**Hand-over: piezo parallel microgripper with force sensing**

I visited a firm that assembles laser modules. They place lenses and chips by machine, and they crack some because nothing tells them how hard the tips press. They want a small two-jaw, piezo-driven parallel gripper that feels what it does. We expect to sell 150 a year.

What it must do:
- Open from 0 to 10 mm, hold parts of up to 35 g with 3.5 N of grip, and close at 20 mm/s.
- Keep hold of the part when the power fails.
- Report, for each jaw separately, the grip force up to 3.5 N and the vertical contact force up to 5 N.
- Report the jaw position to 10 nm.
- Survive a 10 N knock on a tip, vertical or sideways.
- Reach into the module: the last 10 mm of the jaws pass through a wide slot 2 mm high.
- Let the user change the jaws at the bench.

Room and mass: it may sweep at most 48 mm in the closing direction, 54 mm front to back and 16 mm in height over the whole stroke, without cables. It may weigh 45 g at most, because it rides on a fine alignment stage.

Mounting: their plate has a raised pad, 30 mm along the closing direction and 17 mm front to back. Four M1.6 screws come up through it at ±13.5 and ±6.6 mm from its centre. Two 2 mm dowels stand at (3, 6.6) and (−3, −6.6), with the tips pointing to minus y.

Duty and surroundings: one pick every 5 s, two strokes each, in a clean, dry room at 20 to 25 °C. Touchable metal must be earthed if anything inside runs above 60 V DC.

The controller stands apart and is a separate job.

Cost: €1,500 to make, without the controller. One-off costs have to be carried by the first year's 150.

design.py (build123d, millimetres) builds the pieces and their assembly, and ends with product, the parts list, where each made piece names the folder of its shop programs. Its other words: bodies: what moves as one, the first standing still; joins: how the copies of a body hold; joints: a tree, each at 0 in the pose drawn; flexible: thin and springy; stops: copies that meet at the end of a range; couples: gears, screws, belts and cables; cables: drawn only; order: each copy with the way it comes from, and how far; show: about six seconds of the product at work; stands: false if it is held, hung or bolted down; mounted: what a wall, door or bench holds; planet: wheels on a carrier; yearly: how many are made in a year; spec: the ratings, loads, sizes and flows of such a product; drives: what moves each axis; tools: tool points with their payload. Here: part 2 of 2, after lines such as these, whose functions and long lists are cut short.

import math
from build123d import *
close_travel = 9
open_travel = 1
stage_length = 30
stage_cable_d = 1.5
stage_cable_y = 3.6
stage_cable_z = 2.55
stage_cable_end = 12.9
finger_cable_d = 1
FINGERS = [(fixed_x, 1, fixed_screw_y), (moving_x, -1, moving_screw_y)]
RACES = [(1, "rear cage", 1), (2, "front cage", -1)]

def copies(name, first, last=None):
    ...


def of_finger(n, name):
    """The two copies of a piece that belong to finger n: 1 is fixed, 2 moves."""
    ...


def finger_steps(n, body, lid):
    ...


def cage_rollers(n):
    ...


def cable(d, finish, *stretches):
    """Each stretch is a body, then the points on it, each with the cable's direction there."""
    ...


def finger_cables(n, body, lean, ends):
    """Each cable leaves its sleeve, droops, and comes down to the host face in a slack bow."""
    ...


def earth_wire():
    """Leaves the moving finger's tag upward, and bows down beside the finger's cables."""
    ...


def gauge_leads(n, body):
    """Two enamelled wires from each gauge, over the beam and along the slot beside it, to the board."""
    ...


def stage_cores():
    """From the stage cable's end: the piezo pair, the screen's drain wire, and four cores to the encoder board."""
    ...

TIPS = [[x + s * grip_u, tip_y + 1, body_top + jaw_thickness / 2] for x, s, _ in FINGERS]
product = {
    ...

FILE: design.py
    # The controller, with its fused supply, current limit and stop input, stands apart and is left out; a stop ends the sawtooth.
    # Piezo rail: -20 to 120 V sawtooth to 18.5 kHz, 80 mA mean, from its amplifier by a screened pair in the stage cable to the stack;
    # its 250 V PTFE cores are tacked to the base's rear wall and the drive plate with epoxy, and their joints on the stack are potted.
    # Earth: the screen's drain wire is soldered to a tag under a screw of its own in the base.
    # A second tag, on the moving finger, has its own wire to the controller's earth, since rollers are no sure contact.
    # Encoder rail: 5 V, 30 mA, by four cores of the stage cable to the encoder board; sine and cosine go back to its interpolator.
    # Bridge rail: 2.5 V, 4 mA a finger, by two four-core cables to each sensor board; one carries the grip signal and one
    # the contact signal to its four bridge inputs. Each cable is potted with epoxy, in its sleeve and onto its board.
    # The cables run on to D-sub plugs at the controller; they are drawn short, and the cores on the sensor boards' pads are left out
    "cables": [
        cable(stage_cable_d, "white plastic", (
            "stage", ((stage_cable_end, stage_cable_y, stage_cable_z), (1, 0, 0)), ((stage_length / 2 + 2, stage_cable_y, stage_cable_z), (1, 0, 0)),
            ((28, 10.5, 1.2), (1, 1, -0.1)), ((40, 25, stage_cable_d / 2), (0.8, 1, 0)))),
        *stage_cores(),
        *finger_cables(1, "stage", 0, [((14, 45.5, 3), (18.5, 58.5, finger_cable_d / 2)), ((17, 41, 3), (21, 54.5, finger_cable_d / 2))]),
        *finger_cables(2, "carriage", 1.5, [((-1.5, 49, 3), (10, 72.5, finger_cable_d / 2)), ((-2.5, 51, 3), (8.5, 74.5, finger_cable_d / 2))]),
        earth_wire(),
        *gauge_leads(1, "stage"),
        *gauge_leads(2, "carriage"),
    ],
    "order": [
        {"put": ["Base-1"]},
        {"group": "drive", "steps": [
            {"put": ["Drive plate-1"]},
            {"put": ["Piezo stack-1"], "from": [0, 0, -1], "travel": 4},
            {"put": ["Friction pad-1"], "from": [0, 0, 1], "travel": 3},
            {"put": ["Friction spring-1"], "from": [0, 0, 1], "travel": 3},
            {"put": ["Spring screw-1"], "from": [0, 0, 1], "travel": 5}]},
        {"put": ["@drive"], "from": [0, 0, 1], "travel": 6},
        {"put": copies("Drive screw", 1, 2), "from": [0, 0, -1], "travel": 5},
        {"group": "encoder", "steps": [{"put": ["Encoder board-1"]}, {"put": ["Read head-1"], "from": [0, 0, 1], "travel": 3}]},
        {"put": ["@encoder"], "from": [0, 0, 1], "travel": 6},
        {"put": ["Stage cable sleeve-1"], "from": [1, 0, 0], "travel": 4},
        {"put": ["Earth tag-1"], "from": [0, 0, 1], "travel": 4},
        {"put": ["Earth screw-1"], "from": [0, 0, 1], "travel": 6},
        {"put": copies("Outer rail", 1, 2), "from": [0, 0, 1], "travel": 6},
        # The front rail's screws stay snug until the preload is set
        {"put": copies("Rail screw", 1, 6), "from": [0, 0, 1], "travel": 9},
        {"group": "slide", "steps": [
            {"put": ["Slide rail-1"]},
            {"put": ["Friction track-1"], "from": [0, 0, -1], "travel": 3},
            {"put": ["Scale-1"], "from": [0, 0, -1], "travel": 3}]},
        {"put": ["@slide"], "from": [0, 0, 1], "travel": 8},
        *[{"put": [f"Cage-{n}", *cage_rollers(n)], "from": [1, 0, 0], "travel": 28} for n, _, _ in RACES],
        {"put": copies("Preload screw", 1, 2), "from": [0, -1, 0], "travel": 5},
        {"put": copies("End screw", 1, 2), "from": [1, 0, 0], "travel": 5},
        # The friction is set on a force gauge; the stack is pressed only then, on its own charge signal, so that the lever's bending stays out of it
        {"put": ["Friction screw-1"], "from": [0, 0, -1], "travel": 5},
        {"put": ["Stack screw-1"], "from": [-1, 0, 0], "travel": 10},
        {"group": "moving finger", "steps": [
            *finger_steps(2, "Moving body-1", "Moving cover-1"),
            {"put": ["Earth tag-2"], "from": [0, 1, 0], "travel": 4},
            {"put": ["Earth screw-2"], "from": [0, 1, 0], "travel": 6}]},
        {"put": ["@moving finger"], "from": [0, 0, 1], "travel": 8},
        {"put": of_finger(2, "Finger screw"), "from": [-1, 0, 0], "travel": 7},
        {"group": "fixed finger", "steps": finger_steps(1, "Fixed body-1", "Fixed cover-1")},
        {"put": ["@fixed finger"], "from": [0, 0, 1], "travel": 8},
        {"put": of_finger(1, "Finger screw"), "from": [1, 0, 0], "travel": 7},
    ],
    "show": [
        {"move": {"grip": -open_travel}, "seconds": 0.6},
        {"move": {"grip": close_travel - 2}, "seconds": 1.2},
        {"move": {"grip": close_travel}, "seconds": 1.2},
        {"move": {"grip": close_travel / 2}, "seconds": 0.9},
        {"move": {"grip": close_travel}, "seconds": 0.9},
        {"move": {"grip": 0}, "seconds": 1.2},
    ],
    "stands": False,
    "mounted": ["Base-1"],
    "spec": {"grams": 40, "loads": [{"on": f"Jaw-{n}", "newtons": newtons, "way": way, "at": TIPS[n - 1]} for n, (_, s, _) in enumerate(FINGERS, 1)
                                    for newtons, way in ((3.5, [s, 0, 0]), (5, [0, 0, -1]))]},
}
